We supply switchboard builders with metering parts, and they ask for a way to meter small feeders with a standard 5 A meter.
We need a wound primary current transformer: the line is cut, passes through the unit's own winding, and a meter reads the isolated second winding.

1. Ratio 20 A to 5 A at 50 Hz, class 0.5S at 10 VA to IEC 61869-2, instrument security factor 5 or less.
2. Carries 24 A without end in a board at 40 °C, and a fault of 1.2 kA for one second with a 3 kA first peak.
3. Highest system voltage 720 V; 3 kV for one minute between line and meter circuits.
4. Line cables come from opposite sides with lugs for M8 bolts, tightened to 12 Nm.
5. Meter wires come bare up to 6 mm², with M4 ring lugs, or with 6.3 x 0.8 push-on receptacles.
6. A pull of 80 N on a connected wire must neither reach the joints inside nor free the unit from its mounting.
7. It fits a 35 x 7.5 rail to EN 60715, or a flat panel with M4 screws. It goes on and off the rail by hand, with 60 N at most.
8. At most 95 mm along the rail, 155 mm from line terminal to line terminal, and 140 mm out from the panel with the meter terminals covered.
9. At most 1.0 kg.
10. IP30 apart from the terminals, and flame retardant. The meter terminals can be sealed, and it shows if the unit has been opened.
11. 5,000 a year. This is a mid-price product: cost matters, but accuracy comes first.
12. We have winding, taping, soldering, assembly and electrical test in house. Suppliers cover machining, turning, presswork, sheet metal, casting, plastics, rubber, foam and label cutting, plating and fasteners.

The designer's answer:

**What the meter asks of the core**

At 5 A, 10 VA means a burden of 0.4 ohm. Class 0.5S allows 0.5% ratio error from 20% of rated current upwards, so the core may take very little current for itself. It must also saturate early enough in a fault to protect the meter.

I choose 400 ampere-turns: 20 primary turns and 80 secondary turns. The secondary's own resistance is about 0.08 ohm, so it must produce 5 x 0.48 = 2.4 V. The core is a ring of 38 bore, 62 outside and 30 long. Its gross section is 12 x 30 = 360 mm², of which about 260 is metal. The flux density is 2.4 / (4.44 x 50 x 80 x 0.00026) = 0.52 T.

Ten primary turns would save copper. On the same core they run at 0.95 T, and at 1.14 T with 24 A, too near saturation at about 1.25 T. Doubling the core section instead adds 0.30 kg of metal and saves at most 0.14 kg of wire. That takes the unit from 0.9 to about 1.06 kg, over the limit.

For 0.5% error the exciting current may be 2 ampere-turns over a mean path of 157 mm. That needs a relative permeability of about 23,000, and needs it at 0.1 T too. Silicon steel is cheaper but usually falls short at such low flux. I use nanocrystalline ribbon, wound and left uncut.

**Keeping pressure off the ribbon**

Winding tension would squeeze the ribbon and spoil its permeability. The core therefore floats in two moulded caps of glass-filled PBT with 1.1 mm walls. A foam cushion at each end is squeezed from 0.5 to 0.35 mm. The caps' seam is glued, which keeps varnish out.

**Wire sized by the fault**

The 1.2 kA second settles the primary. Wire of 3 mm has 7.1 mm², so the fault gives 170 A/mm², under the usual limit of 180. Wire of 2.5 mm would see 244. The twenty turns take 60 mm of bare wire on a pitch circle 77 mm round inside the bore, so they lie in one layer. The gap left between the first and last turn lets the secondary leads out.

The secondary is 1.5 mm wire, at 3.4 A/mm² with 6 A. Polyimide film 0.5 mm thick parts the windings, and 0.4 mm of tape covers the outside. The finished coil is 76.8 across and 46 long.

**A dry case instead of a potted one**

Potting would hold the coil and lead its heat away. But about 170 cm³ is free round the coil before the ribs, and even 150 cm³ of resin at 1.6 g/cm³ adds 0.24 kg. That breaks the mass limit.

I split the case into two shells across the line direction. Each has four ribbed saddles that give the coil 0.5 mm of play. A 5 mm foam ring, adhesive on both faces, is squeezed to 3.5 mm against each end, so the leads don't carry the coil. The depth follows: 2 x (23 + 3.5 + 2.5) = 58 mm. The width is 85 mm, with 1.6 mm between coil and side wall at the seam.

The shells are injection moulded in flame-retardant polycarbonate, with 2.5 mm walls and 0.5° of draft. Whether the volume carries the tools isn't costed yet, but the many ribs, pockets and hooks come free with them. Four 2.9 x 13 screws form their own threads in the rear shell.

**Line bars that take a spanner**

Each primary end is soldered into a copper bar of 35 x 4 mm, which leaves the case through a boss. The bars don't meet; the current has to go round the core.

If all 12 Nm reaches the case, the bar's edges press the slot and the guides behind it, together 21 mm long, over 3.2 mm of flat. The peak is 6 x 12,000 / (3.2 x 21²) = 51 MPa, against a yield near 62. That is close, so the fitter should hold the bolt with a second spanner.

An M3.5 screw through the boss into the bar works as a pin. A steel one would be live, with its head open on the boss, so it is moulded in flame-retardant glass-filled nylon. At 80 N it bears on a 2.5 mm plastic bridge with 80 / (3.5 x 2.5) = 9 MPa. That load acts 1.25 mm above the bar and puts 13 MPa of shear and about 48 MPa of bending on the screw's 2.76 mm core. Moist nylon of this kind breaks near 100 MPa, but sooner when warm. The screw is driven with 0.1 Nm only, and a drop of neutral-cure silicone on its thread locks it. The pin has 0.2 mm of play on each side in its hole, so a pull can shift the bar by up to 0.4 mm, and the soldered lead has to follow.

**Meter terminals trapped on the seam**

Two 8 mm square brass posts, tapped M4, sit half in each shell. A neck stops them lifting, and flats stop them turning. An 80 N pull puts about 3 MPa on the shoulder. This needs no press fit or insert.

A stamped saddle clamps bare wire, and a brass tab takes the push-on receptacle. A clear moulded cover snaps over two lugs. An M3 capstan screw holds it to a nut caught in the case, and the sealing wire passes through the screw's head and a lug on the cover. Under the screw head, the cover's collar stands on the deck.

**Gripping the rail without a latch**

A separate steel slide with a spring would lock positively, but it adds pieces and an assembly step. I mould two leaves into the front shell instead. They press on the rail's front edge and drive a rigid rear hook 1.1 mm behind the other lip.

Each leaf tapers from 4.8 to 2.1 mm and is estimated at 12 N/mm. Seated, both are bent 0.5 mm and press with 12 N together. The slot's end stops them at 2.0 mm, where 24 N on each gives about 42 MPa at the weakest section. Friction at the nose may bring that to an estimated 56, close to yield.

For panels, four moulded feet of flame-retardant glass-filled nylon push into sockets in the front and rear faces.

**From coil to carton**

1. Cushion and cap the core, wind the secondary, tape it, wind the primary, tape it.
2. Solder bars and terminals to the leads in a jig.
3. Stick a pad in each shell. Lower the coil into the rear shell, then fit the rear bar screw and the cover nut.
4. Close with the front shell, four case screws and the front bar screw.
5. Stick the label across the seam, where it has to be cut or peeled before the case opens. Pack cover, feet, screws, washers, clamps and tabs loose.

**Check against the brief**

1. Turns ratio: met, 80 to 20. Accuracy class: to be tested. Security factor: about 1.25 / 0.52 = 2.4, to be tested.
2. Continuous 24 A: to be tested. The loss is about 5.3 W at 20 A and 7.6 W at 24 A. Over 0.04 m² of case at 10 W/m²K the surface rises about 19 K; the coil runs hotter. Fault heating: to be tested; 170 A/mm² is within the usual limit, but wire that is already hot can pass 300 °C. Polyester film melts near 255 °C, which could put line voltage on the meter, so the film between the windings is polyimide, at a higher price. It must pass the 3 kV after the fault. The 3 kA peak: to be tested.
3. 3 kV: to be tested, once creepage and clearance for 720 V are worked out.
4. M8 lugs: met, 9 mm holes. 12 Nm: to be tested. The 51 MPa assumes even contact, and the guides' draft makes it uneven. The true peak has to be worked out, and the bar thickened if it reaches yield.
5. Meter connections: met for ring lugs on the M4 posts, push-on receptacles on the 6.3 x 0.8 mm tabs and solid wire, 2.8 mm thick. Stranded wire of 6 mm² can be thicker than the 3.2 mm beside the screw, so the saddle has to be widened, then tested.
6. 80 N at the joints: missed at the line bars, since a bar can shift up to 0.4 mm before its pin bears, and until then the soldered lead takes the pull. The pin's hole must be made a close fit, and the nylon pin must then hold while warm, which is to be tested. On the feet: to be tested; a pull on a meter wire, along the line direction, tips the case on its bottom edge, 52 mm from the far sockets, and lifts each of two feet with about 80 x 107.6 / 52 / 2 = 83 N, for which tongue and socket must first be worked out. On the rail: missed. About 38 N towards the rear draws the rear hook clear, and the front hook then holds the tipping case alone; a cable that also pulls outwards swings it off. Where cables pull hard, use the feet. The sprung steel slide must replace the leaves after all, with its extra pieces, and a fixed edge of the case, not the spring, must stop the rail before the rear hook clears. The slide's guides, spring and hand force have to be worked out, and its hold at 80 N tested. The model below still has the leaves, and the slide holds up its release.
7. Rail force: to be tested with the slide. The leaves would take 24 x 1.9 = 46 N on the widest rail, before friction. Panel mounting: met, by four feet with 4.5 mm holes.
8. Size: met, at 85 mm of 95, 138 mm of 155 over the bars, and 127 mm of 140 from the panel on the rail with the sealing screw in.
9. Mass: not shown. The estimate of about 0.9 kg is near the limit of 1.0 kg and lacks the steel slide, so all pieces have to be added up and weighed.
10. IP30: met at the coil, where the gap round the bar is 0.3 mm against a limit of 2.5 mm, and at the two bar screws, whose open heads are nylon and not live. Flame retardance: met by V-0 grades for case, caps, cover, bar screws and feet; the feet's grade costs a little more than plain glass-filled nylon. Foams and films: to be tested. Sealing: met, with 1.5 mm wire holes in screw and lug. Tamper label: to be tested on the moulded wall. Plain polyester film may peel off whole, so the label is cut from tamper-evident film, which splits when peeled and leaves its pattern on the case.
11. Cost: not costed. Tools and pieces have to be priced before release.
12. Making: open for the core. None of the listed suppliers covers nanocrystalline cores, so a maker has to be found.

The leaves are the weakest spot. Polycarbonate relaxes over the years, which also speaks for the steel slide. Upright rails still need end stops, and any trial moulding that has leaves must prove the full 2.0 mm of bend.

design.py (build123d, millimetres) builds the pieces and their assembly, and ends with product, the parts list, where each made piece names the folder of its shop programs. Its other words: bodies: what moves as one, the first standing still; joins: how the copies of a body hold; flexible: thin and springy; order: each copy with the way it comes from, and how far; show: about six seconds of the product at work; beside: lies by the product; in_place: wound, tied or threaded where it sits; limbs: a latch, tab or flap that bends as part of its piece; yearly: how many are made in a year; spec: the ratings, loads, sizes and flows of such a product; tools: tool points with their payload; harnesses: wires and cables with their ends, holds and runs, cut to length.

FILE: design.py
"""Wound primary current transformer, 20/5 A, class 0.5S at 10 VA, for a 35 mm hat rail."""
from math import cos, degrees, radians, sin, tan

from build123d import *


# Case. Depths count from the seam; heights from the sole.
WIDTH, HEIGHT, DEPTH, CORNER = 85, 103, 29, 5
WALL, SOLE, RIB, DRAFT, PLAY = 2.5, 3, 1.6, 0.5, 0.1
ROOM = DEPTH - WALL
EDGE = 0.5
BLEND = 0.6  # inside corners
NOTCH_W, NOTCH_H = 19, 6.8
FLOOR = NOTCH_H + WALL
SOCKET_W, SOCKET_H, SOCKET_X, SOCKET_Z = 10, 3, 35, 9.5
SOCKET_DEPTH = 12
LIP_T, LIP_H, LIP_L, LIP_Z = 1.2, 2, 68, 57
LABEL_W, LABEL_H, LABEL_T, LABEL_CORNER, LABEL_Z = 28, 60, 0.1, 1, 56

# Corner wells for the case screws
WELL_D, WELL_X = 6.2, 38
WELLS = [(x, z) for z in (16, 98.3) for x in (-WELL_X, WELL_X)]
PILLAR_D, GRIP, CLEAR_D, PILOT_D, PILOT_L = 8.6, 3, 3.2, 2.6, 11

# Boss and primary bar
BOSS_Z, BOSS_END, BOSS_EDGE = 55.5, 46, 0.8
BOSS_ROOT, BOSS_TIP = (50, 35, 5), (40, 25, 3.5)  # width, height, corner radius
BAR_W, BAR_T, BAR_EDGE, BAR_TOP, BAR_END, BAR_PLAY = 35, 4, 0.4, 55, 69, 0.3
BAR_L, GUIDE_W, GUIDE_T, RIB_SPAN, BAR_LEAD_IN = 45, 6.5, 4.3, 7.5, 0.8
BOLT_D, BOLT_EDGE = 9, 12.5  # ISO 273 clearance hole for an M8 bolt
LOCK_Y, LOCK_SEAT, LOCK_HEAD_D, LOCK_HEAD_H = 38, 68.8, 7, 2.6
LOCK_D, LOCK_PITCH, LOCK_L, SEAT_T = 3.5, 0.6, 20, 2
LEAD_X, LEAD_Y, LEAD_Z, LEAD_HOLE = 11.5, 36, 68.5, 3.2  # ends of the primary

# Terminal deck
DECK_W, DECK_DEPTH, DECK_TOP, DECK_CORNER = 50, 20.5, 104.3, 2
FIN_X, FIN_T, FIN_DEPTH, FIN_TOP, FIN_CORNER = 8, 1.6, 17, 110, 1.5
EYE_D, EYE_HOLE, EYE_NECK, EYE_T, EYE_Y, EYE_Z = 4.6, 2.4, 3.6, 1.5, 13.5, 107.3
LUG_X, LUG_Z, LUG_L, LUG_T, LUG_DEPTH, LUG_SLANT = 25, 106.2, 3.2, 2.4, 2, 50
POST_X, POST_W, POST_CORNER, POST_TOP, POST_THREAD, POST_PITCH = 16, 8, 0.4, 107.6, 4, 0.7
POST_HEAD, POST_BODY, POST_MOUTH, POST_TAPPED, POST_DRILLED = 5.3, 13, 4.8, 10.5, 11.8
NECK_D, NECK_L, PIN_D, PIN_L = 6.4, 2, 3, 3
CHEEK_T, CHEEK_Z = 2, 96
NUT_W, NUT_H, NUT_Z, NUT_DEPTH = 5.5, 2.4, 100, 3.3  # for the cover's ISO 4032 M3 nut

# Recess for the EN 60715 rail, 35 x 7.5, with lips of 1
RAIL_W = 35
RAIL_FLOOR, RAIL_WALL, TRAVEL, PRELOAD = 4, 17.6, 1.5, 0.5
RAIL_EDGE = RAIL_W - RAIL_WALL
# Hooks: depths of the tip and of the slot's end, height of the slot there, its flare in degrees, lead-in
FRONT_HOOK = (16, RAIL_EDGE + TRAVEL, 1.1, 12, 0.5)
REAR_HOOK = (16.5, RAIL_WALL, 1.2, 2, 2)
LEAF_ROOT, LEAF_L, LEAF_H, LEAF_GAP = 35.5, 20.5, 3, 1
LEAF_Z = 4  # raised so that the sole under the slot fills
LEAF_T, LEAF_TIP_T, ROOT_BLEND, NOSE_W, NOSE_BLEND, NOSE_ROOM = 4.8, 2.1, 5, 2, 2, 2.5

# Coil: each layer's outline is bore, outside diameter, length, corner radius
COIL_Z, CRADLE, CRADLE_L, CRADLE_PLAY = 50, 20, 16, 0.5
CORE = (38, 62, 30, 0)
CUSHION = (40, 60, 0.5)  # bore, outside diameter, thickness; squeezed by 30%
CAP_WALL, CAP_DRAFT = 1.1, 0.7
CAPPED = (34.8, 65.2, 32.9, 1.2)
SECONDARY = (28.6, 68.4, 37.6, 3.5)
BARRIER = (27.6, 69.4, 38.6, 4)
PRIMARY = (21, 76, 45.2, 7.3)
WRAP = (20.2, 76.8, 46, 7.7)
START_GAP = 3  # between the secondary's first and last turns
EXITS, EXIT_D, TURN_GAP = (-6, 6), 4, 38  # its leads pass the barrier between the primary's two ends
WRAP_SLIT, WRAP_HOLE = 22, 6  # where the leads leave the wrap
PRIMARY_AMPS, SECONDARY_AMPS, AMPERE_TURNS, HERTZ = 20, 5, 400, 50
PRIMARY_WIRE, SECONDARY_WIRE = 3, 1.5
PAD = (50, 68, 5)  # bore, outside diameter, thickness; squeezed by 30%

# Sealing cover, push-on tab, wire clamp and foot, packed loose
COVER_W, COVER_L, COVER_H, COVER_WALL, COVER_CORNER = 54.3, 44.6, 15.5, 1.5, 2.5
ARCH_W, ARCH_H, ARCH_R, ARCH_SINK = 10, 10.5, 4, 0.3
ARCH_SLIT, BRIDGE, BRIDGE_Z = 1, 0.3, 2
COLLAR_D, COLLAR_HOLE, COLLAR_H = 6.5, 3.4, 1
# DIN 404 capstan screw: thread, pitch, length; its head's diameter, height, slot and cross holes
SEAL_THREAD, SEAL_PITCH, SEAL_L = 3, 0.5, 20
SEAL_HEAD_D, SEAL_HEAD_H, SEAL_SLOT, SEAL_HOLE, SEAL_HOLE_Z = 5.5, 4, 0.8, 1.5, 1.5
SEAL_LUG, SEAL_LUG_H, SEAL_AT = 4, 4.5, (-5, 0, COVER_H + COLLAR_H + SEAL_HOLE_Z)
RIDGE_PITCH, RIDGE_D = 5, 1.6
WINDOW, WINDOW_Z, LEAD_IN, LEAD_IN_ANGLE = (5, 2.8), 3.4, 0.6, 30
TAB_W, TAB_T, TAB_L, TAB_DETENT = 6.3, 0.8, 8, 1.7  # IEC 61210 push-on tab
TAB_END, TAB_HOLE = 13, 4.3
CLAMP_SPAN, CLAMP_L, CLAMP_T, CLAMP_LEG, CLAMP_BEND = 10.4, 9.5, 1.2, 2.4, 0.6  # for wire to 6 mm2
FOOT_W, FOOT_L, FOOT_T, FOOT_CORNER, CRUSH_D = 12, 15, 2.7, 2, 0.5
FOOT_HOLE, FOOT_HOLE_Y = 4.5, 9  # ISO 273 clearance hole for an M4 screw

# Pan head screws: thread, length, head diameter, head height, point
CASE_SCREW = (2.9, 13, 5.5, 2.4, 1.1)
BAR_SCREW = (LOCK_D, LOCK_L, LOCK_HEAD_D, LOCK_HEAD_H, 0.4)
TERMINAL_SCREW = (POST_THREAD, 10, 8, 3.1, 0.45)  # packed loose
WASHER_BORE, WASHER_D, WASHER_T = 4.3, 9, 0.5  # DIN 137, under the terminal screws


def outward(depth):
    """Sketch plane at a depth from the seam, facing the shell's outside."""
    return Plane.XZ.offset(depth)


def inward(depth):
    """Sketch plane at a depth from the seam, facing the seam."""
    return Plane((0, -depth, 0), x_dir=(-1, 0, 0), z_dir=(0, 1, 0))


def pair(x, z=0):
    return Locations((-x, z), (x, z))


def band(width, low, high):
    """A centred rectangle between two heights."""
    with BuildSketch(mode=Mode.PRIVATE) as sketch:
        with Locations((0, (low + high) / 2)):
            Rectangle(width, high - low)
    return sketch.sketch


def shell_body():
    """One half of the case as a solid: box, boss and deck."""
    with BuildPart() as body:
        with BuildSketch(outward(0)):
            RectangleRounded(WIDTH, HEIGHT, CORNER, align=(Align.CENTER, Align.MIN))
        extrude(amount=DEPTH, taper=DRAFT)
        fillet(body.faces().sort_by(Axis.Y)[0].edges(), EDGE)
        for depth, section in ((DEPTH, BOSS_ROOT), (BOSS_END, BOSS_TIP)):
            with BuildSketch(outward(depth)), Locations((0, BOSS_Z)):
                RectangleRounded(*section)
        loft(ruled=True)
        tip, face = body.faces().filter_by(Plane.XZ).sort_by(Axis.Y)[:2]
        fillet(tip.edges() + face.inner_wires()[0].edges(), BOSS_EDGE)
        with BuildSketch(inward(DEPTH)):
            Rectangle(NOTCH_W, 2 * NOTCH_H)
        extrude(amount=DEPTH, taper=DRAFT, mode=Mode.SUBTRACT)
        with BuildPart() as deck:
            with BuildSketch(outward(0)):
                add(band(DECK_W, HEIGHT - WALL, DECK_TOP))
            extrude(amount=DECK_DEPTH, taper=DRAFT)
            fillet(deck.edges().filter_by(Axis.Z).group_by(Axis.Y)[0], DECK_CORNER)
    return body.part


def coil_room():
    """The hollow of the box, less its corner pillars, and the channels under its floor."""
    with BuildPart() as room:
        with BuildSketch(outward(0)) as plan:
            with Locations((0, HEIGHT / 2)):
                Rectangle(WIDTH - 2 * WALL, HEIGHT - 2 * WALL)
            add([band(WIDTH, 0, SOLE), band(WIDTH, NOTCH_H, FLOOR)], mode=Mode.SUBTRACT)
            add(band(NOTCH_W + 2 * WALL, 0, FLOOR), mode=Mode.SUBTRACT)
            with Locations(WELLS):
                Circle(PILLAR_D / 2, mode=Mode.SUBTRACT)
            fillet(plan.vertices(), 2 * BLEND)
        extrude(amount=ROOM, taper=DRAFT)
        fillet(room.edges().group_by(Axis.Y)[0], BLEND)
    return room.part


def case_room():
    """The hollows of box and boss, less what holds the bar and its screw."""
    box = coil_room()
    with BuildPart() as room:
        for depth, (w, h, r) in ((ROOM, BOSS_ROOT), (BOSS_END - WALL, BOSS_TIP)):
            with BuildSketch(outward(depth)), Locations((0, BOSS_Z)):
                RectangleRounded(w - 1.5 * WALL, h - 1.5 * WALL, r - WALL)
        loft(ruled=True)
        add(box)
        # Ribs over and under the bar, with lead-ins
        with BuildPart(mode=Mode.SUBTRACT) as ribs:
            with BuildSketch(inward(BOSS_END - WALL)), pair(RIB_SPAN / 2):
                add(band(RIB, BAR_TOP, HEIGHT))
                add(band(RIB, 0, BAR_TOP - BAR_T - BAR_PLAY))
            extrude(amount=BOSS_END - DEPTH - EDGE, taper=DRAFT)
            chamfer(ribs.edges().filter_by(Axis.X).group_by(Axis.Y)[-1], 2 * BAR_LEAD_IN)
        # Guides along the bar's edges inside the case take side forces and the spanner's torque
        with BuildPart(mode=Mode.SUBTRACT) as guides:
            with BuildSketch(inward(BOSS_END - WALL)), pair((BAR_W + BAR_PLAY + GUIDE_W) / 2, BAR_TOP - BAR_T / 2):
                Rectangle(GUIDE_W, GUIDE_T)
            extrude(amount=BOSS_END - WALL - (BAR_END - BAR_L), taper=DRAFT)
            chamfer(guides.edges().filter_by(Axis.Z).group_by(Axis.Y)[-1], BAR_LEAD_IN)
        # Seat for the screw's head, and a bridge on the bar, so that a pull loads the screw in shear
        with BuildSketch(inward(BOSS_END - WALL)):
            add(band(LOCK_HEAD_D + 2 * RIB, LOCK_SEAT - SEAT_T, HEIGHT))
            add(band(RIB_SPAN, BAR_TOP, BAR_TOP + WALL))
        extrude(amount=BOSS_END - WALL - LOCK_Y + LOCK_HEAD_D / 2 + RIB, taper=DRAFT, mode=Mode.SUBTRACT)
    return room.part


def shell(well_floor, screw_hole, hook):
    """What both halves share; the seam is y = 0 and the outside lies toward -y."""
    body, hollow = shell_body(), case_room()
    head_foot = POST_TOP - POST_HEAD
    with BuildPart() as part:
        add(body)
        add(hollow, mode=Mode.SUBTRACT)
        # Four ribbed saddles, each two primary turns wide, cradle the coil
        with BuildSketch(inward(ROOM)):
            with Locations((0, COIL_Z)):
                Circle(WRAP[1] / 2 + CRADLE_PLAY + RIB)
                for angle in (0, 90):
                    Rectangle(WIDTH, 2 * CRADLE - RIB, rotation=angle, mode=Mode.SUBTRACT)
            with Locations((0, COIL_Z - CRADLE), (0, COIL_Z + CRADLE)):
                Rectangle(WIDTH - WALL, RIB)
            with pair(CRADLE):
                add(band(RIB, FLOOR - WALL / 2, COIL_Z))
            with Locations((0, COIL_Z)):
                Circle(WRAP[1] / 2 + CRADLE_PLAY, mode=Mode.SUBTRACT)
        extrude(amount=CRADLE_L, taper=DRAFT)
        # Blind sockets for push-in feet
        with BuildSketch(inward(ROOM)), pair(SOCKET_X):
            add(band(SOCKET_W + 2 * RIB, FLOOR - WALL / 2, SOCKET_Z + SOCKET_H / 2 + WALL))
        extrude(amount=SOCKET_DEPTH, taper=DRAFT)
        with BuildSketch(inward(DEPTH)), pair(SOCKET_X, SOCKET_Z):
            Rectangle(SOCKET_W, SOCKET_H)
        extrude(amount=SOCKET_DEPTH, taper=DRAFT, mode=Mode.SUBTRACT)
        # Screw wells
        with BuildSketch(inward(DEPTH)), Locations(WELLS):
            Circle(WELL_D / 2)
        extrude(amount=DEPTH - well_floor, taper=DRAFT, mode=Mode.SUBTRACT)
        with BuildSketch(outward(0)), Locations(WELLS):
            Circle(screw_hole / 2)
        extrude(amount=well_floor, taper=DRAFT, mode=Mode.SUBTRACT)
        # Slot for the bar and sunk hole for its screw
        with BuildSketch(inward(BOSS_END)):
            add(band(BAR_W + BAR_PLAY, BAR_TOP - BAR_T - BAR_PLAY, BAR_TOP + BAR_PLAY))
        extrude(amount=WALL, mode=Mode.SUBTRACT)
        with Locations((0, -LOCK_Y, LOCK_SEAT + LOCK_HEAD_D)):
            CounterBoreHole(LOCK_D / 2 + 2 * PLAY, LOCK_HEAD_D / 2 + 2 * PLAY, LOCK_HEAD_D,
                            LOCK_HEAD_D + LOCK_SEAT - BAR_TOP)
        # Cheeks that keep the terminals from turning, and a cored pocket for the cover's nut
        with BuildSketch(outward(0)):
            with pair(POST_X), pair((POST_W + 2 * PLAY + CHEEK_T) / 2):
                add(band(CHEEK_T, CHEEK_Z, HEIGHT - WALL / 2))
            add(band(NUT_W + 2 * RIB, CHEEK_Z, HEIGHT - WALL / 2))
        extrude(amount=ROOM + EDGE, taper=-DRAFT)
        with BuildSketch(outward(0)):
            add(band(NUT_W + 2 * PLAY, NUT_Z, NUT_Z + NUT_H + 2 * PLAY))
        extrude(amount=NUT_DEPTH, taper=DRAFT, mode=Mode.SUBTRACT)
        with BuildSketch(outward(0)):
            add(band(COLLAR_HOLE + 2 * PLAY, CHEEK_Z + RIB, HEIGHT - WALL))
        extrude(amount=ROOM, taper=DRAFT, mode=Mode.SUBTRACT)
        with Locations((0, 0, DECK_TOP)):
            Hole(COLLAR_HOLE / 2, WALL)
        # Square pockets and notches that trap the terminals' heads and necks
        with BuildSketch(Plane.XY.offset(head_foot)), pair(POST_X):
            Rectangle(POST_W + 2 * PLAY, POST_W + 2 * PLAY)
        extrude(amount=POST_HEAD, mode=Mode.SUBTRACT)
        with Locations(Plane.XY.offset(head_foot)), pair(POST_X):
            Hole(NECK_D / 2 + 2 * PLAY, NECK_L)
        # Fins between the terminals
        with BuildPart() as fins:
            with BuildSketch(outward(0)), pair(FIN_X):
                add(band(FIN_T, HEIGHT, FIN_TOP))
            extrude(amount=FIN_DEPTH, taper=DRAFT)
            fillet(fins.edges().filter_by(Axis.X).group_by(Axis.Y)[0].group_by(Axis.Z)[-1], FIN_CORNER)
        # Slanted lugs on which the cover snaps
        with BuildSketch(outward(0)):
            with Locations(Pos(LUG_X, LUG_Z) * Rot(Z=LUG_SLANT) * Pos(-LUG_L / 2, 0)):
                SlotCenterToCenter(LUG_L, LUG_T)
            mirror(about=Plane.YZ)
        extrude(amount=LUG_DEPTH)
        # Eyelet for the sealing wire
        with BuildSketch(outward(EYE_Y)):
            add(band(EYE_NECK, HEIGHT, EYE_Z))
            with Locations((0, EYE_Z)):
                Circle(EYE_D / 2)
                Circle(EYE_HOLE / 2, mode=Mode.SUBTRACT)
        extrude(amount=EYE_T)
        # Half of the rail recess, with a hook, its flared slot and its lead-in
        tip, slot_end, slot, flare, lead_in = hook
        with BuildSketch(Plane.YZ):
            Polygon((0, 0), (0, RAIL_FLOOR + slot_end * tan(radians(DRAFT))), (-slot_end, RAIL_FLOOR),
                    (-slot_end, RAIL_FLOOR - slot), (-tip, RAIL_FLOOR - slot - (slot_end - tip) * tan(radians(flare))),
                    (-tip, lead_in), (-tip - lead_in, 0), align=None)
        extrude(amount=WIDTH, both=True, mode=Mode.SUBTRACT)
    return part.part


def leaf_spring():
    """A tapered leaf whose nose the rail's edge pushes outward; it drives the rear hook home and keeps it there."""
    tip, root, nose = LEAF_ROOT - LEAF_L, LEAF_ROOT + 3 * PLAY, RAIL_EDGE - PRELOAD
    corners = [(LEAF_ROOT, LEAF_T - DEPTH), (tip + NOSE_W, LEAF_TIP_T - DEPTH)]
    with BuildPart() as part:
        with BuildSketch(inward(DEPTH)), pair((tip + root) / 2, LEAF_Z):
            Rectangle(root - tip, LEAF_H)
        extrude(amount=DEPTH - nose, taper=DRAFT)
        with BuildSketch() as plan:
            Polygon((tip, -DEPTH), (root, -DEPTH), (root, -RAIL_EDGE - TRAVEL - EDGE), *corners,
                    (tip + NOSE_W - 2 * PLAY, -nose), (tip, -nose), align=None)
            for at, radius in zip(corners, (ROOT_BLEND, NOSE_BLEND)):
                fillet(plan.vertices().sort_by_distance(at)[0], radius)
            fillet(plan.vertices().group_by(Axis.Y)[-1], BLEND)
        extrude(amount=NOTCH_H, mode=Mode.INTERSECT)
    return part.part


def make_front_shell():
    half, spring = shell(GRIP, CLEAR_D, FRONT_HOOK), leaf_spring()
    with BuildPart() as part:
        add(half)
        # Blocks that root the leaves and back the hooks
        with BuildSketch(inward(ROOM)), pair(LEAF_ROOT - LEAF_L / 2 - LEAF_GAP):
            add(band(LEAF_L + 2 * (LEAF_GAP + WALL), SOLE - EDGE, NOTCH_H + EDGE))
        extrude(amount=ROOM - RAIL_EDGE - TRAVEL, taper=DRAFT)
        # Two leaf springs, each in a window that leaves a U-slot round it, and room for the nose to swing
        with BuildSketch(inward(DEPTH)), pair(LEAF_ROOT - (LEAF_L + LEAF_GAP) / 2, LEAF_Z):
            Rectangle(LEAF_L + LEAF_GAP, LEAF_H + 2 * LEAF_GAP)
        extrude(amount=DEPTH, taper=-DRAFT, mode=Mode.SUBTRACT)
        with BuildSketch(inward(ROOM)), pair(LEAF_ROOT - LEAF_L - NOSE_ROOM / 2, LEAF_Z):
            Rectangle(NOSE_ROOM, LEAF_H + LEAF_GAP)
        extrude(amount=ROOM - RAIL_EDGE + 2 * TRAVEL, taper=-DRAFT, mode=Mode.SUBTRACT)
        add(spring)
        mirror(spring, Plane.YZ)
        # Rebates for the lips
        with BuildSketch(outward(0)), pair(WIDTH / 2 - WALL, LIP_Z):
            Rectangle(2 * (LIP_T + PLAY), LIP_L + 4 * PLAY)
        extrude(amount=LIP_H + 2 * PLAY, mode=Mode.SUBTRACT)
    return part.part


def make_rear_shell():
    # The rear face repeats the front's boss, wells and sockets
    half = shell(PILOT_L, PILOT_D, REAR_HOOK)
    with BuildPart() as part:
        add(half)
        # Lips that locate the front shell
        with BuildSketch(inward(0)), pair(WIDTH / 2 - WALL + LIP_T / 2, LIP_Z):
            Rectangle(LIP_T, LIP_L)
        extrude(amount=LIP_H)
    return part.part


# Holes in the bar, from the middle of its outer end
BOLT_AT, LOCK_AT, LEAD_AT = (BOLT_EDGE, 0), (BAR_END - LOCK_Y, 0), (BAR_END - LEAD_Y, -LEAD_X)


def make_primary_bar():
    with BuildPart() as part:
        with BuildSketch():
            Rectangle(BAR_L, BAR_W, align=(Align.MIN, Align.CENTER))
            for at, d in ((BOLT_AT, BOLT_D), (LOCK_AT, LOCK_D), (LEAD_AT, LEAD_HOLE)):
                with Locations(at):
                    Circle(d / 2, mode=Mode.SUBTRACT)
        extrude(amount=BAR_T)
        fillet(part.edges().filter_by(Axis.X), BAR_EDGE)
    return part.part


def make_terminal():
    """Square post, tapped M4 from its top at z = 0, with a neck and a solder pin."""
    with BuildPart() as part:
        with BuildSketch():
            RectangleRounded(POST_W, POST_W, POST_CORNER)
        extrude(amount=-POST_BODY)
        with BuildSketch(Plane.XY.offset(-POST_HEAD)):
            Circle(POST_W)
            Circle(NECK_D / 2, mode=Mode.SUBTRACT)
        extrude(amount=-NECK_L, mode=Mode.SUBTRACT)
        with BuildSketch(Plane.XY.offset(-POST_BODY)):
            Circle(PIN_D / 2)
        extrude(amount=-PIN_L)
        CounterSinkHole(POST_THREAD / 2, POST_MOUTH / 2, POST_TAPPED, 90)
        Hole((POST_THREAD - POST_PITCH) / 2, POST_DRILLED)
    return part.part


def coil_section(bore, outside, length, corner):
    with BuildSketch(mode=Mode.PRIVATE) as section:
        with Locations(((bore + outside) / 4, 0)):
            Rectangle((outside - bore) / 2, length)
        if corner:
            fillet(section.vertices(), corner)
    return section.sketch


def coil_layer(outer, inner=None, gaps=()):
    """The room that one layer fills round the z axis, open on its outside at the given angles from +y."""
    with BuildPart() as part:
        with BuildSketch(Plane.XZ):
            add(coil_section(*outer))
            if inner:
                add(coil_section(*inner), mode=Mode.SUBTRACT)
        revolve()
        for angle, width, length in gaps:
            with BuildSketch(Plane.XZ.rotated((0, 0, 180 + angle)).offset((inner[0] + inner[1]) / 4)):
                RectangleRounded(width, length, EXIT_D / 3)
            extrude(amount=outer[1] / 2, mode=Mode.SUBTRACT)
    return part.part


def make_core():
    return coil_layer(CORE)


def make_core_cap():
    bore, outside, length, corner = CAPPED
    with BuildPart() as part:
        for wall, mode in ((0, Mode.ADD), (CAP_WALL, Mode.SUBTRACT)):
            with BuildSketch(Plane.XZ) as section:
                with Locations(((bore + outside) / 4, 0)):
                    Trapezoid((outside - bore) / 2 - 2 * wall, length / 2 - wall, 90 - CAP_DRAFT, align=(Align.CENTER, Align.MIN))
                fillet(section.vertices().group_by(Axis.Y)[-1], corner + PLAY - wall)
            revolve(mode=mode)
    return part.part


def make_secondary_winding():
    return coil_layer(SECONDARY, CAPPED, [(0, START_GAP, CORE[2])])


def make_barrier():
    return coil_layer(BARRIER, SECONDARY, [(angle, EXIT_D, EXIT_D) for angle in EXITS])


def make_primary_winding():
    # The turns cover 300 degrees; their room is drawn all round, open only at the secondary's leads
    return coil_layer(PRIMARY, BARRIER, [(0, TURN_GAP, CORE[2])])


def make_outer_wrap():
    layer = coil_layer(WRAP, PRIMARY, [(0, WRAP_SLIT, WRAP_HOLE)])
    with BuildPart() as part:
        add(layer)
        for side in (-1, 1):
            with BuildSketch(), Locations((side * LEAD_X, LEAD_Z - COIL_Z)):
                Circle(WRAP_HOLE / 2)
            extrude(amount=side * WRAP[2], mode=Mode.SUBTRACT)
    return part.part


def ring(bore, outside, thickness):
    with BuildPart() as part:
        with BuildSketch():
            Circle(outside / 2)
            Circle(bore / 2, mode=Mode.SUBTRACT)
        extrude(amount=thickness)
    return part.part


def make_core_cushion():
    return ring(*CUSHION)


def make_pad():
    return ring(*PAD)


def make_label():
    with BuildPart() as part:
        with BuildSketch():
            RectangleRounded(LABEL_W, LABEL_H, LABEL_CORNER)
        extrude(amount=LABEL_T)
    return part.part


def arches(inset):
    """The outlines of the cover's three wire arches, drawn in by the inset."""
    with BuildSketch(mode=Mode.PRIVATE) as sketch, GridLocations(POST_X, 0, 3, 1):
        RectangleRounded(ARCH_W - 2 * inset, 2 * (ARCH_H - inset), ARCH_R - inset)
    return sketch.sketch


def make_terminal_cover():
    with BuildPart() as part:
        with BuildSketch():
            RectangleRounded(COVER_W, COVER_L, COVER_CORNER)
        extrude(amount=COVER_H, taper=DRAFT)
        fillet(part.faces().sort_by(Axis.Z)[-1].edges(), COVER_WALL)
        # Finger ribs on both ends
        with BuildSketch(), GridLocations(COVER_W - RIDGE_D / 2, RIDGE_PITCH, 2, 5):
            Circle(RIDGE_D / 2)
        extrude(amount=COVER_H - COVER_CORNER, taper=DRAFT)
        with BuildSketch():
            RectangleRounded(COVER_W - 2 * COVER_WALL, COVER_L - 2 * COVER_WALL, COVER_CORNER - COVER_WALL)
        extrude(amount=COVER_H - COVER_WALL, taper=DRAFT, mode=Mode.SUBTRACT)
        fillet(part.edges(Select.LAST).group_by(Axis.Z)[-1], BLEND)
        # Thinned arches for the wires, slit all round; each hangs on three bridges that a push breaks
        with BuildSketch(inward(COVER_L / 2 - COVER_WALL + ARCH_SINK).rotated((-DRAFT, 0, 0))):
            add(arches(0))
        sunk = extrude(amount=COVER_WALL, mode=Mode.SUBTRACT)
        mirror(sunk, Plane.XZ, mode=Mode.SUBTRACT)
        with BuildSketch(Plane.XZ):
            add(arches(0))
            add(arches(ARCH_SLIT), mode=Mode.SUBTRACT)
            add(band(COVER_W, BRIDGE_Z, BRIDGE_Z + BRIDGE), mode=Mode.SUBTRACT)
            with GridLocations(POST_X, 0, 3, 1):
                add(band(BRIDGE, BRIDGE_Z, COVER_H), mode=Mode.SUBTRACT)
        extrude(amount=COVER_L, both=True, mode=Mode.SUBTRACT)
        # Lead-ins, and windows that snap over the lugs
        with BuildSketch(Plane.XZ):
            Trapezoid(COVER_W - 2 * (COVER_WALL - LEAD_IN), WINDOW_Z, 90 - LEAD_IN_ANGLE, align=(Align.CENTER, Align.MIN))
        extrude(amount=WINDOW[0] / 2, both=True, mode=Mode.SUBTRACT)
        with Locations((0, 0, WINDOW_Z)):
            Box(2 * COVER_W, *WINDOW, mode=Mode.SUBTRACT)
        # Collar for the sealing screw, which runs on down to the deck, and lug for the sealing wire
        for length in (COLLAR_H, DECK_TOP - HEIGHT - COVER_H):
            with BuildSketch(Plane.XY.offset(COVER_H)):
                Circle(COLLAR_D / 2)
            extrude(amount=length, taper=DRAFT)
        with BuildSketch(Plane.XY.offset(COVER_H)), Locations(SEAL_AT[:2]):
            Rectangle(SEAL_LUG, COVER_WALL)
        extrude(amount=SEAL_LUG_H, taper=DRAFT)
        with BuildSketch():
            Circle(COLLAR_HOLE / 2 + PLAY)
        extrude(amount=COVER_H + SEAL_LUG_H, taper=DRAFT, mode=Mode.SUBTRACT)
        with Locations(Location(SEAL_AT, (90, 0, 0))):
            Hole(SEAL_HOLE / 2)
    return part.part


# Half outline of the tab, with corner radii: eye, shoulder, blade, bevelled tip
TAB_HALF = [(-POST_W / 2, -POST_W / 2, 2), (TAB_END - TAB_L, -POST_W / 2, 0.4), (TAB_END - TAB_L, -TAB_W / 2, 0.4),
            (TAB_END - 1, -TAB_W / 2, 0.4), (TAB_END, 1 - TAB_W / 2, 0.4)]
TAB_OUTLINE = TAB_HALF + [(x, -y, r) for x, y, r in reversed(TAB_HALF)]
TAB_HOLES = [((0, 0), TAB_HOLE), ((TAB_END - TAB_L / 2, 0), TAB_DETENT)]


def make_push_on_tab():
    with BuildPart() as part:
        with BuildSketch() as flat:
            Polygon(*[(x, y) for x, y, _ in TAB_OUTLINE], align=None)
            for x, y, r in TAB_OUTLINE:
                fillet(flat.vertices().sort_by_distance((x, y, 0))[0], r)
            for at, d in TAB_HOLES:
                with Locations(at):
                    Circle(d / 2, mode=Mode.SUBTRACT)
        extrude(amount=TAB_T)
    return part.part


def make_wire_clamp():
    """A saddle, lying on its back, whose legs keep a bare wire on the terminal."""
    with BuildPart() as part:
        for inset, mode in ((0, Mode.ADD), (CLAMP_T, Mode.SUBTRACT)):
            with BuildSketch(Plane.YZ) as section:
                add(band(CLAMP_SPAN + 2 * (CLAMP_T - inset), inset, CLAMP_T + CLAMP_LEG))
                fillet(section.vertices().group_by(Axis.Y)[0], CLAMP_BEND + CLAMP_T - inset)
            extrude(amount=CLAMP_L / 2, both=True, mode=mode)
        Hole(TAB_HOLE / 2)
    return part.part


def make_foot():
    """A cranked foot for panel fixing; its tongue points to +y, and a crush rib keeps it in its socket."""
    under, reach, lean = SOCKET_Z - SOCKET_H / 2 - PLAY, SOCKET_DEPTH - EDGE, 2 * PLAY
    with BuildPart() as part:
        with BuildSketch() as plan:
            add(band(FOOT_W, -FOOT_L, 0))
            add(band(SOCKET_W - 2 * PLAY, 0, reach))
            fillet(plan.vertices().filter_by(lambda corner: abs(corner.Y) > PLAY), FOOT_CORNER)
        extrude(amount=under + FOOT_T, taper=DRAFT)
        with BuildSketch(Plane.YZ) as side:
            Polygon((-FOOT_L, 0), (-2 * lean, 0), (-lean, under), (reach, under), (reach, under + FOOT_T),
                    (-FOOT_T - lean, under + FOOT_T), (-FOOT_T - 2 * lean, FOOT_T), (-FOOT_L, FOOT_T), align=None)
            fillet(side.vertices().filter_by_position(Axis.X, -2 * FOOT_T, -FOOT_T), 2 * BLEND)
        extrude(amount=FOOT_W, both=True, mode=Mode.INTERSECT)
        with BuildSketch(inward(0)), Locations((0, under + FOOT_T)):
            Circle(CRUSH_D / 2)
        extrude(amount=reach - FOOT_CORNER)
        with Locations((0, -FOOT_HOLE_Y)):
            Hole(FOOT_HOLE / 2)
    return part.part


def pan_screw(d, length, head_d, head_h, point):
    with BuildPart() as part:
        with BuildSketch():
            Circle(head_d / 2)
        extrude(amount=head_h)
        fillet(part.edges().sort_by(Axis.Z)[-1], 0.7 * head_h)
        with BuildSketch():
            Circle(d / 2)
        extrude(amount=-length)
        chamfer(part.edges().sort_by(Axis.Z)[0], point)
        with BuildSketch(Plane.XZ, Plane.YZ), Locations((0, head_h)):
            RegularPolygon(d / 2, 4)
        extrude(amount=d / 10, both=True, mode=Mode.SUBTRACT)
    return part.part


def make_case_screw():
    return pan_screw(*CASE_SCREW)


def make_bar_screw():
    return pan_screw(*BAR_SCREW)


def make_terminal_screw():
    return pan_screw(*TERMINAL_SCREW)


def make_spring_washer():
    return ring(WASHER_BORE, WASHER_D, WASHER_T)


def make_sealing_screw():
    with BuildPart() as part:
        for d, length in ((SEAL_HEAD_D, SEAL_HEAD_H), (SEAL_THREAD, -SEAL_L)):
            with BuildSketch():
                Circle(d / 2)
            extrude(amount=length)
        fillet(part.edges().sort_by(Axis.Z)[-1], EDGE)
        with Locations((0, 0, SEAL_HEAD_H)):
            Box(SEAL_HEAD_D + EDGE, SEAL_SLOT, 2 * SEAL_SLOT, mode=Mode.SUBTRACT)
        with BuildSketch(Plane.XZ, Plane.YZ), Locations((0, SEAL_HOLE_Z)):
            Circle(SEAL_HOLE / 2)
        extrude(amount=SEAL_HEAD_D, both=True, mode=Mode.SUBTRACT)
    return part.part


def make_cover_nut():
    with BuildPart() as part:
        with BuildSketch():
            RegularPolygon(NUT_W / 2, 6, major_radius=False)
            Circle(SEAL_THREAD / 2, mode=Mode.SUBTRACT)
        extrude(amount=NUT_H)
    return part.part


if __name__ == "__main__":
    sides = [Location(), Rot(Z=180)]
    coil = Location((0, 0, COIL_Z), (90, 0, 0))
    cap, pad, bar, terminal, tab = make_core_cap(), make_pad(), make_primary_bar(), make_terminal(), make_push_on_tab()
    case_screw, bar_screw, terminal_screw = make_case_screw(), make_bar_screw(), make_terminal_screw()
    cushion, clamp, foot = make_core_cushion(), make_wire_clamp(), make_foot()
    assembly = Compound(children=[
        sides[0] * make_front_shell(),  # Front shell-1
        sides[1] * make_rear_shell(),  # Rear shell-1
        coil * make_core(),  # Core-1
        *[side * coil * Pos(Z=CORE[2] / 2) * cushion for side in sides],  # Core cushion
        *[side * coil * cap for side in sides],  # Core cap
        coil * make_secondary_winding(),  # Secondary winding-1
        coil * make_barrier(),  # Barrier-1
        coil * make_primary_winding(),  # Primary winding-1
        coil * make_outer_wrap(),  # Outer wrap-1
        *[side * coil * Pos(Z=ROOM - PAD[2]) * pad for side in sides],  # Pad
        *[side * Location((0, -BAR_END, BAR_TOP - BAR_T), (0, 0, 90)) * bar for side in sides],  # Primary bar
        *[side * Location((0, -LOCK_Y, LOCK_SEAT)) * bar_screw for side in sides],  # Bar screw
        *[Location((x, 0, POST_TOP)) * terminal for x in (-POST_X, POST_X)],  # Terminal
        Location((0, 0, NUT_Z), (0, 0, 90)) * make_cover_nut(),  # Cover nut-1
        *[Location((x, -GRIP, z), (90, 0, 0)) * case_screw for x, z in WELLS],  # Case screw
        Location((WIDTH / 2, 0, LABEL_Z), (90, 90, 0)) * make_label(),  # Label-1
        Location((-14, 66, 0)) * make_terminal_cover(),  # Terminal cover-1
        *[Location((21, y, TERMINAL_SCREW[3]), (180, 0, 0)) * terminal_screw for y in (49, 60)],  # Terminal screw
        *[Location((x, 36, 0)) * tab for x in (-34, 14)],  # Push-on tab
        *[Location((21, y, 0)) * make_spring_washer() for y in (71, 82)],  # Spring washer
        *[Location((x, 98, 0)) * clamp for x in (-30, -16)],  # Wire clamp
        Location((0, 98, SEAL_HEAD_H), (180, 0, 0)) * make_sealing_screw(),  # Sealing screw-1
        *[Location((x, 124, 0)) * foot for x in (-35, -20, -5, 10)],  # Foot
    ])


def primary_lead(n, side):
    """An end of the primary wire, bent down and soldered into the hole of its bar."""
    return {"name": f"P{n} lead", "after": f"Primary bar-{n}",
            "ends": {"coil": {"on": "Primary winding-1", "by": "lead", "out": [0, side, 0],
                              "at": [-side * LEAD_X, side * PRIMARY[2] / 2, LEAD_Z]},
                     "bar": {"on": f"Primary bar-{n}", "by": "solder", "out": [0, 0, 1],
                             "at": [-side * LEAD_X, side * LEAD_Y, BAR_TOP]}},
            "runs": [{"via": ["coil", 21, "bar"], "cover": "yellow sleeve"}],
            # The winding's own solid wire of 3 mm, which goes right through the bar
            "wires": [[f"P{n}", "coil.1", "bar.1", "7 mm2 enamel brown", 1.2 * PRIMARY_AMPS]]}


def secondary_lead(n, side):
    """An end of the secondary wire, led through the barrier, bowed for slack and soldered to its terminal."""
    x, z, radius = sin(radians(EXITS[n - 1])), cos(radians(EXITS[n - 1])), SECONDARY[1] / 2
    return {"name": f"S{n} lead", "after": f"Terminal-{n}",
            "ends": {"coil": {"on": "Secondary winding-1", "by": "lead", "out": [x, 0, z],
                              "at": [radius * x, 0, COIL_Z + radius * z]},
                     "post": {"on": f"Terminal-{n}", "by": "solder", "out": [-side, 0, 0],
                              "at": [side * (POST_X - PIN_D / 2), 0, POST_TOP - POST_BODY - PIN_L / 2]}},
            "runs": [{"via": ["coil", 16, "post"], "cover": "yellow sleeve"}],
            # The winding's own solid wire of 1.5 mm, hooked round the pin
            "wires": [[f"S{n}", "coil.1", "post.1", "1.8 mm2 enamel brown", 1.2 * SECONDARY_AMPS]]}


def leaf(name, side):
    low, high = sorted((side * (LEAF_ROOT - LEAF_L - LEAF_GAP / 2), side * (LEAF_ROOT - PLAY)))
    reach = (LEAF_H + LEAF_GAP) / 2
    return {"name": name, "of": "Front shell-1", "box": [[low, -DEPTH - 1, LEAF_Z - reach], [high, -FRONT_HOOK[0], LEAF_Z + reach]],
            "at": [side * LEAF_ROOT, LEAF_T / 2 - DEPTH, LEAF_Z], "axis": [0, 0, side], "range": [0, LEAF_SWING]}


LEAF_SWING = round(degrees((PRELOAD + TRAVEL) / (LEAF_L - NOSE_W / 2)), 1)  # with the rail's edge at the slot's end
WIRE_PULL = 80  # newtons, the IEC 60999 pull on a wire of 6 mm2
PACKED = ["Terminal cover-1", "Sealing screw-1", *[f"Foot-{n}" for n in (1, 2, 3, 4)],
          *[f"{name}-{n}" for name in ("Terminal screw", "Spring washer", "Wire clamp", "Push-on tab") for n in (1, 2)]]
BLUE = "#0474b0 plastic"

product = {
    "name": "Wound primary current transformer 20/5 A",
    "yearly": 5000,
    "pieces": {
        "Front shell": {"folder": "front_shell", "material": "PC V0", "finish": BLUE},
        "Rear shell": {"folder": "rear_shell", "material": "PC V0", "finish": BLUE},
        "Core": {"folder": "core", "material": "nanocrystalline iron ribbon", "finish": "steel"},
        "Core cushion": {"folder": "core_cushion", "material": "foam", "finish": "grey foam"},
        "Core cap": {"folder": "core_cap", "material": "PBT-GF30 V0", "finish": "black plastic"},
        "Secondary winding": {"folder": "secondary_winding", "material": "copper winding", "finish": "copper"},
        # Adhesive polyimide film, which outlasts the heat of a fault
        "Barrier": {"folder": "barrier", "material": "insulation winding", "finish": "yellow plastic"},
        "Primary winding": {"folder": "primary_winding", "material": "copper winding", "finish": "copper"},
        "Outer wrap": {"folder": "outer_wrap", "material": "insulation winding", "finish": "yellow plastic"},
        "Pad": {"folder": "pad", "material": "foam", "finish": "grey foam"},  # silicone foam for 120 C
        "Primary bar": {"folder": "primary_bar", "material": "copper ETP", "finish": "tin",
                        "threads": [{"male": False, "d": LOCK_D, "pitch": LOCK_PITCH, "from": [*LOCK_AT, BAR_T], "to": [*LOCK_AT, 0]}]},
        "Terminal": {"folder": "terminal", "material": "brass C360", "finish": "brass",
                     "threads": [{"male": False, "d": POST_THREAD, "pitch": POST_PITCH, "from": [0, 0, 0], "to": [0, 0, -POST_TAPPED]}]},
        "Label": {"folder": "label", "material": "tamper-evident polyester film", "finish": "#d8d8d2 plastic", "flexible": True},
        "Terminal cover": {"folder": "terminal_cover", "material": "PC V0", "finish": "clear"},
        "Push-on tab": {"folder": "push_on_tab", "material": "brass C260", "finish": "tin"},
        "Wire clamp": {"folder": "wire_clamp", "material": "steel DC01", "finish": "zinc steel"},
        "Foot": {"folder": "foot", "material": "PA6-GF30 V0", "finish": "black plastic"},
        "Cover nut": {"bought": "ISO4032 M3"},
        "Sealing screw": {"bought": "capstan screw M3x20, DIN 404", "material": "steel", "finish": "zinc steel", "grams": 1.5,
                          "threads": [{"male": True, "d": SEAL_THREAD, "pitch": SEAL_PITCH, "from": [0, 0, 0], "to": [0, 0, -SEAL_L]}]},
        "Case screw": {"bought": "TAPPING 2.9x13", "finish": "blackened steel"},
        "Terminal screw": {"bought": "ISO7045 M4x10"},
        "Spring washer": {"bought": "DIN137 M4"},  # waved, drawn flat
        # An insulating pin, run in with 0.1 Nm only, which its core and the plastic seat bear for good; silicone locks it
        "Bar screw": {"bought": "pan head screw M3.5x20, ISO 7045 form, glass-filled nylon V0",
                      "material": "PA6-GF30 V0", "finish": "black plastic", "grams": 0.4,
                      "threads": [{"male": True, "d": LOCK_D, "pitch": LOCK_PITCH, "from": [0, 0, 0], "to": [0, 0, -LOCK_L]}]},
    },
    "bodies": {"case": ["Rear shell-1"]},
    "joins": [
        # The core floats between self-adhesive cushions; the caps' seam is sealed against the varnish
        ["Core cushion-1", "Core-1", "glue"], ["Core cushion-2", "Core-1", "glue"], ["Core cap-1", "Core cap-2", "glue"],
        # Each layer is held by its winding tension, varnish and the film's adhesive
        ["Secondary winding-1", "Core cap-1", "glue"], ["Secondary winding-1", "Core cap-2", "glue"],
        ["Barrier-1", "Secondary winding-1", "glue"], ["Primary winding-1", "Barrier-1", "glue"],
        ["Outer wrap-1", "Primary winding-1", "glue"],
        # The pads are adhesive on both faces, so that the coil can neither turn nor slide
        ["Pad-1", "Front shell-1", "glue"], ["Pad-2", "Rear shell-1", "glue"],
        ["Pad-1", "Outer wrap-1", "glue"], ["Pad-2", "Outer wrap-1", "glue"],
        ["Label-1", "Front shell-1", "glue"], ["Label-1", "Rear shell-1", "glue"],
    ],
    # The rail, which is no part of the product, bends both leaves outward as the case is pushed on or off
    "limbs": [leaf("left leaf", -1), leaf("right leaf", 1)],
    "harnesses": [primary_lead(1, -1), primary_lead(2, 1), secondary_lead(1, -1), secondary_lead(2, 1)],
    # Packed loose: in use the screws press washer, clamp, wire and tab on the terminals,
    # the cover snaps on and is screwed to its nut, and the feet are pushed into the sockets
    "beside": PACKED,
    "order": [
        {"group": "coil", "steps": [
            {"put": ["Core-1"]},
            {"put": ["Core cushion-2"], "from": [0, 1, 0], "travel": 10},
            {"put": ["Core cap-2"], "from": [0, 1, 0], "travel": 30},
            {"put": ["Core cushion-1"], "from": [0, -1, 0], "travel": 10},
            {"put": ["Core cap-1"], "from": [0, -1, 0], "travel": 30},
            {"put": ["Secondary winding-1"], "in_place": "wound"},
            {"put": ["Barrier-1"], "in_place": "wound"},
            {"put": ["Primary winding-1"], "in_place": "wound"},
            {"put": ["Outer wrap-1"], "in_place": "wound"},
            # A jig holds bars and terminals for soldering; then their leads carry them into the case
            {"put": ["Primary bar-1", "Primary bar-2"], "from": [0, 0, -1], "travel": 50},
            {"put": ["Terminal-1", "Terminal-2"], "from": [0, 0, 1], "travel": 20}]},
        {"group": "front", "steps": [
            {"put": ["Front shell-1"]},
            {"put": ["Pad-1"], "from": [0, 1, 0], "travel": 40}]},
        {"put": ["Rear shell-1"]},
        {"put": ["Pad-2"], "from": [0, -1, 0], "travel": 40},
        {"put": ["@coil"], "from": [0, -1, 0], "travel": 80},
        {"put": ["Bar screw-2"], "from": [0, 0, 1], "travel": 30},
        {"put": ["Cover nut-1"], "from": [0, -1, 0], "travel": 30},
        {"put": ["@front"], "from": [0, -1, 0], "travel": 80},
        {"put": [f"Case screw-{n}" for n in (1, 2, 3, 4)], "from": [0, -1, 0], "travel": 45},
        {"put": ["Bar screw-1"], "from": [0, 0, 1], "travel": 30},
        {"put": ["Label-1"], "from": [1, 0, 0], "travel": 10},
        {"put": PACKED, "from": [0, 1, 0], "travel": 60},
    ],
    "show": [{"move": {"left leaf": swing, "right leaf": swing}, "seconds": 1.5} for swing in (LEAF_SWING, 0, LEAF_SWING, 0)],
    "spec": {
        "volts": 720, "amps": PRIMARY_AMPS, "hz": HERTZ, "ka": 1.2, "watts_lost": 5.3, "cooling": "AN",
        "ip": 30,  # the case only: bars and uncovered terminals are bare and live
        "grams": 900,  # the windings hold 0.28 kg of wire, though their rooms are drawn solid
        # Both shells form the rail foot: both hooks are rigid, and the front's leaves press the rail into the rear one
        "mates": [["Rear shell-1", "DIN foot", [0, 0, RAIL_FLOOR], [0, 0, -1]],
                  ["Primary bar-1", "lug M8"], ["Primary bar-2", "lug M8"], ["Terminal-1", "M4"], ["Terminal-2", "M4"]],
        "loads": [{"on": "Primary bar-1", "newtons": WIRE_PULL, "way": [0, -1, 0]},
                  {"on": "Primary bar-2", "newtons": WIRE_PULL, "way": [0, 1, 0]},
                  {"on": "Terminal-1", "newtons": WIRE_PULL, "way": [0, 0, 1]}],
        # Unbolt the bars, push the case to the rear against both leaves and swing it off
        "swap": {"pull": [0, 0, 1], "grip": "Rear shell-1", "release": "left leaf", "live": False, "tools": True},
    },
}
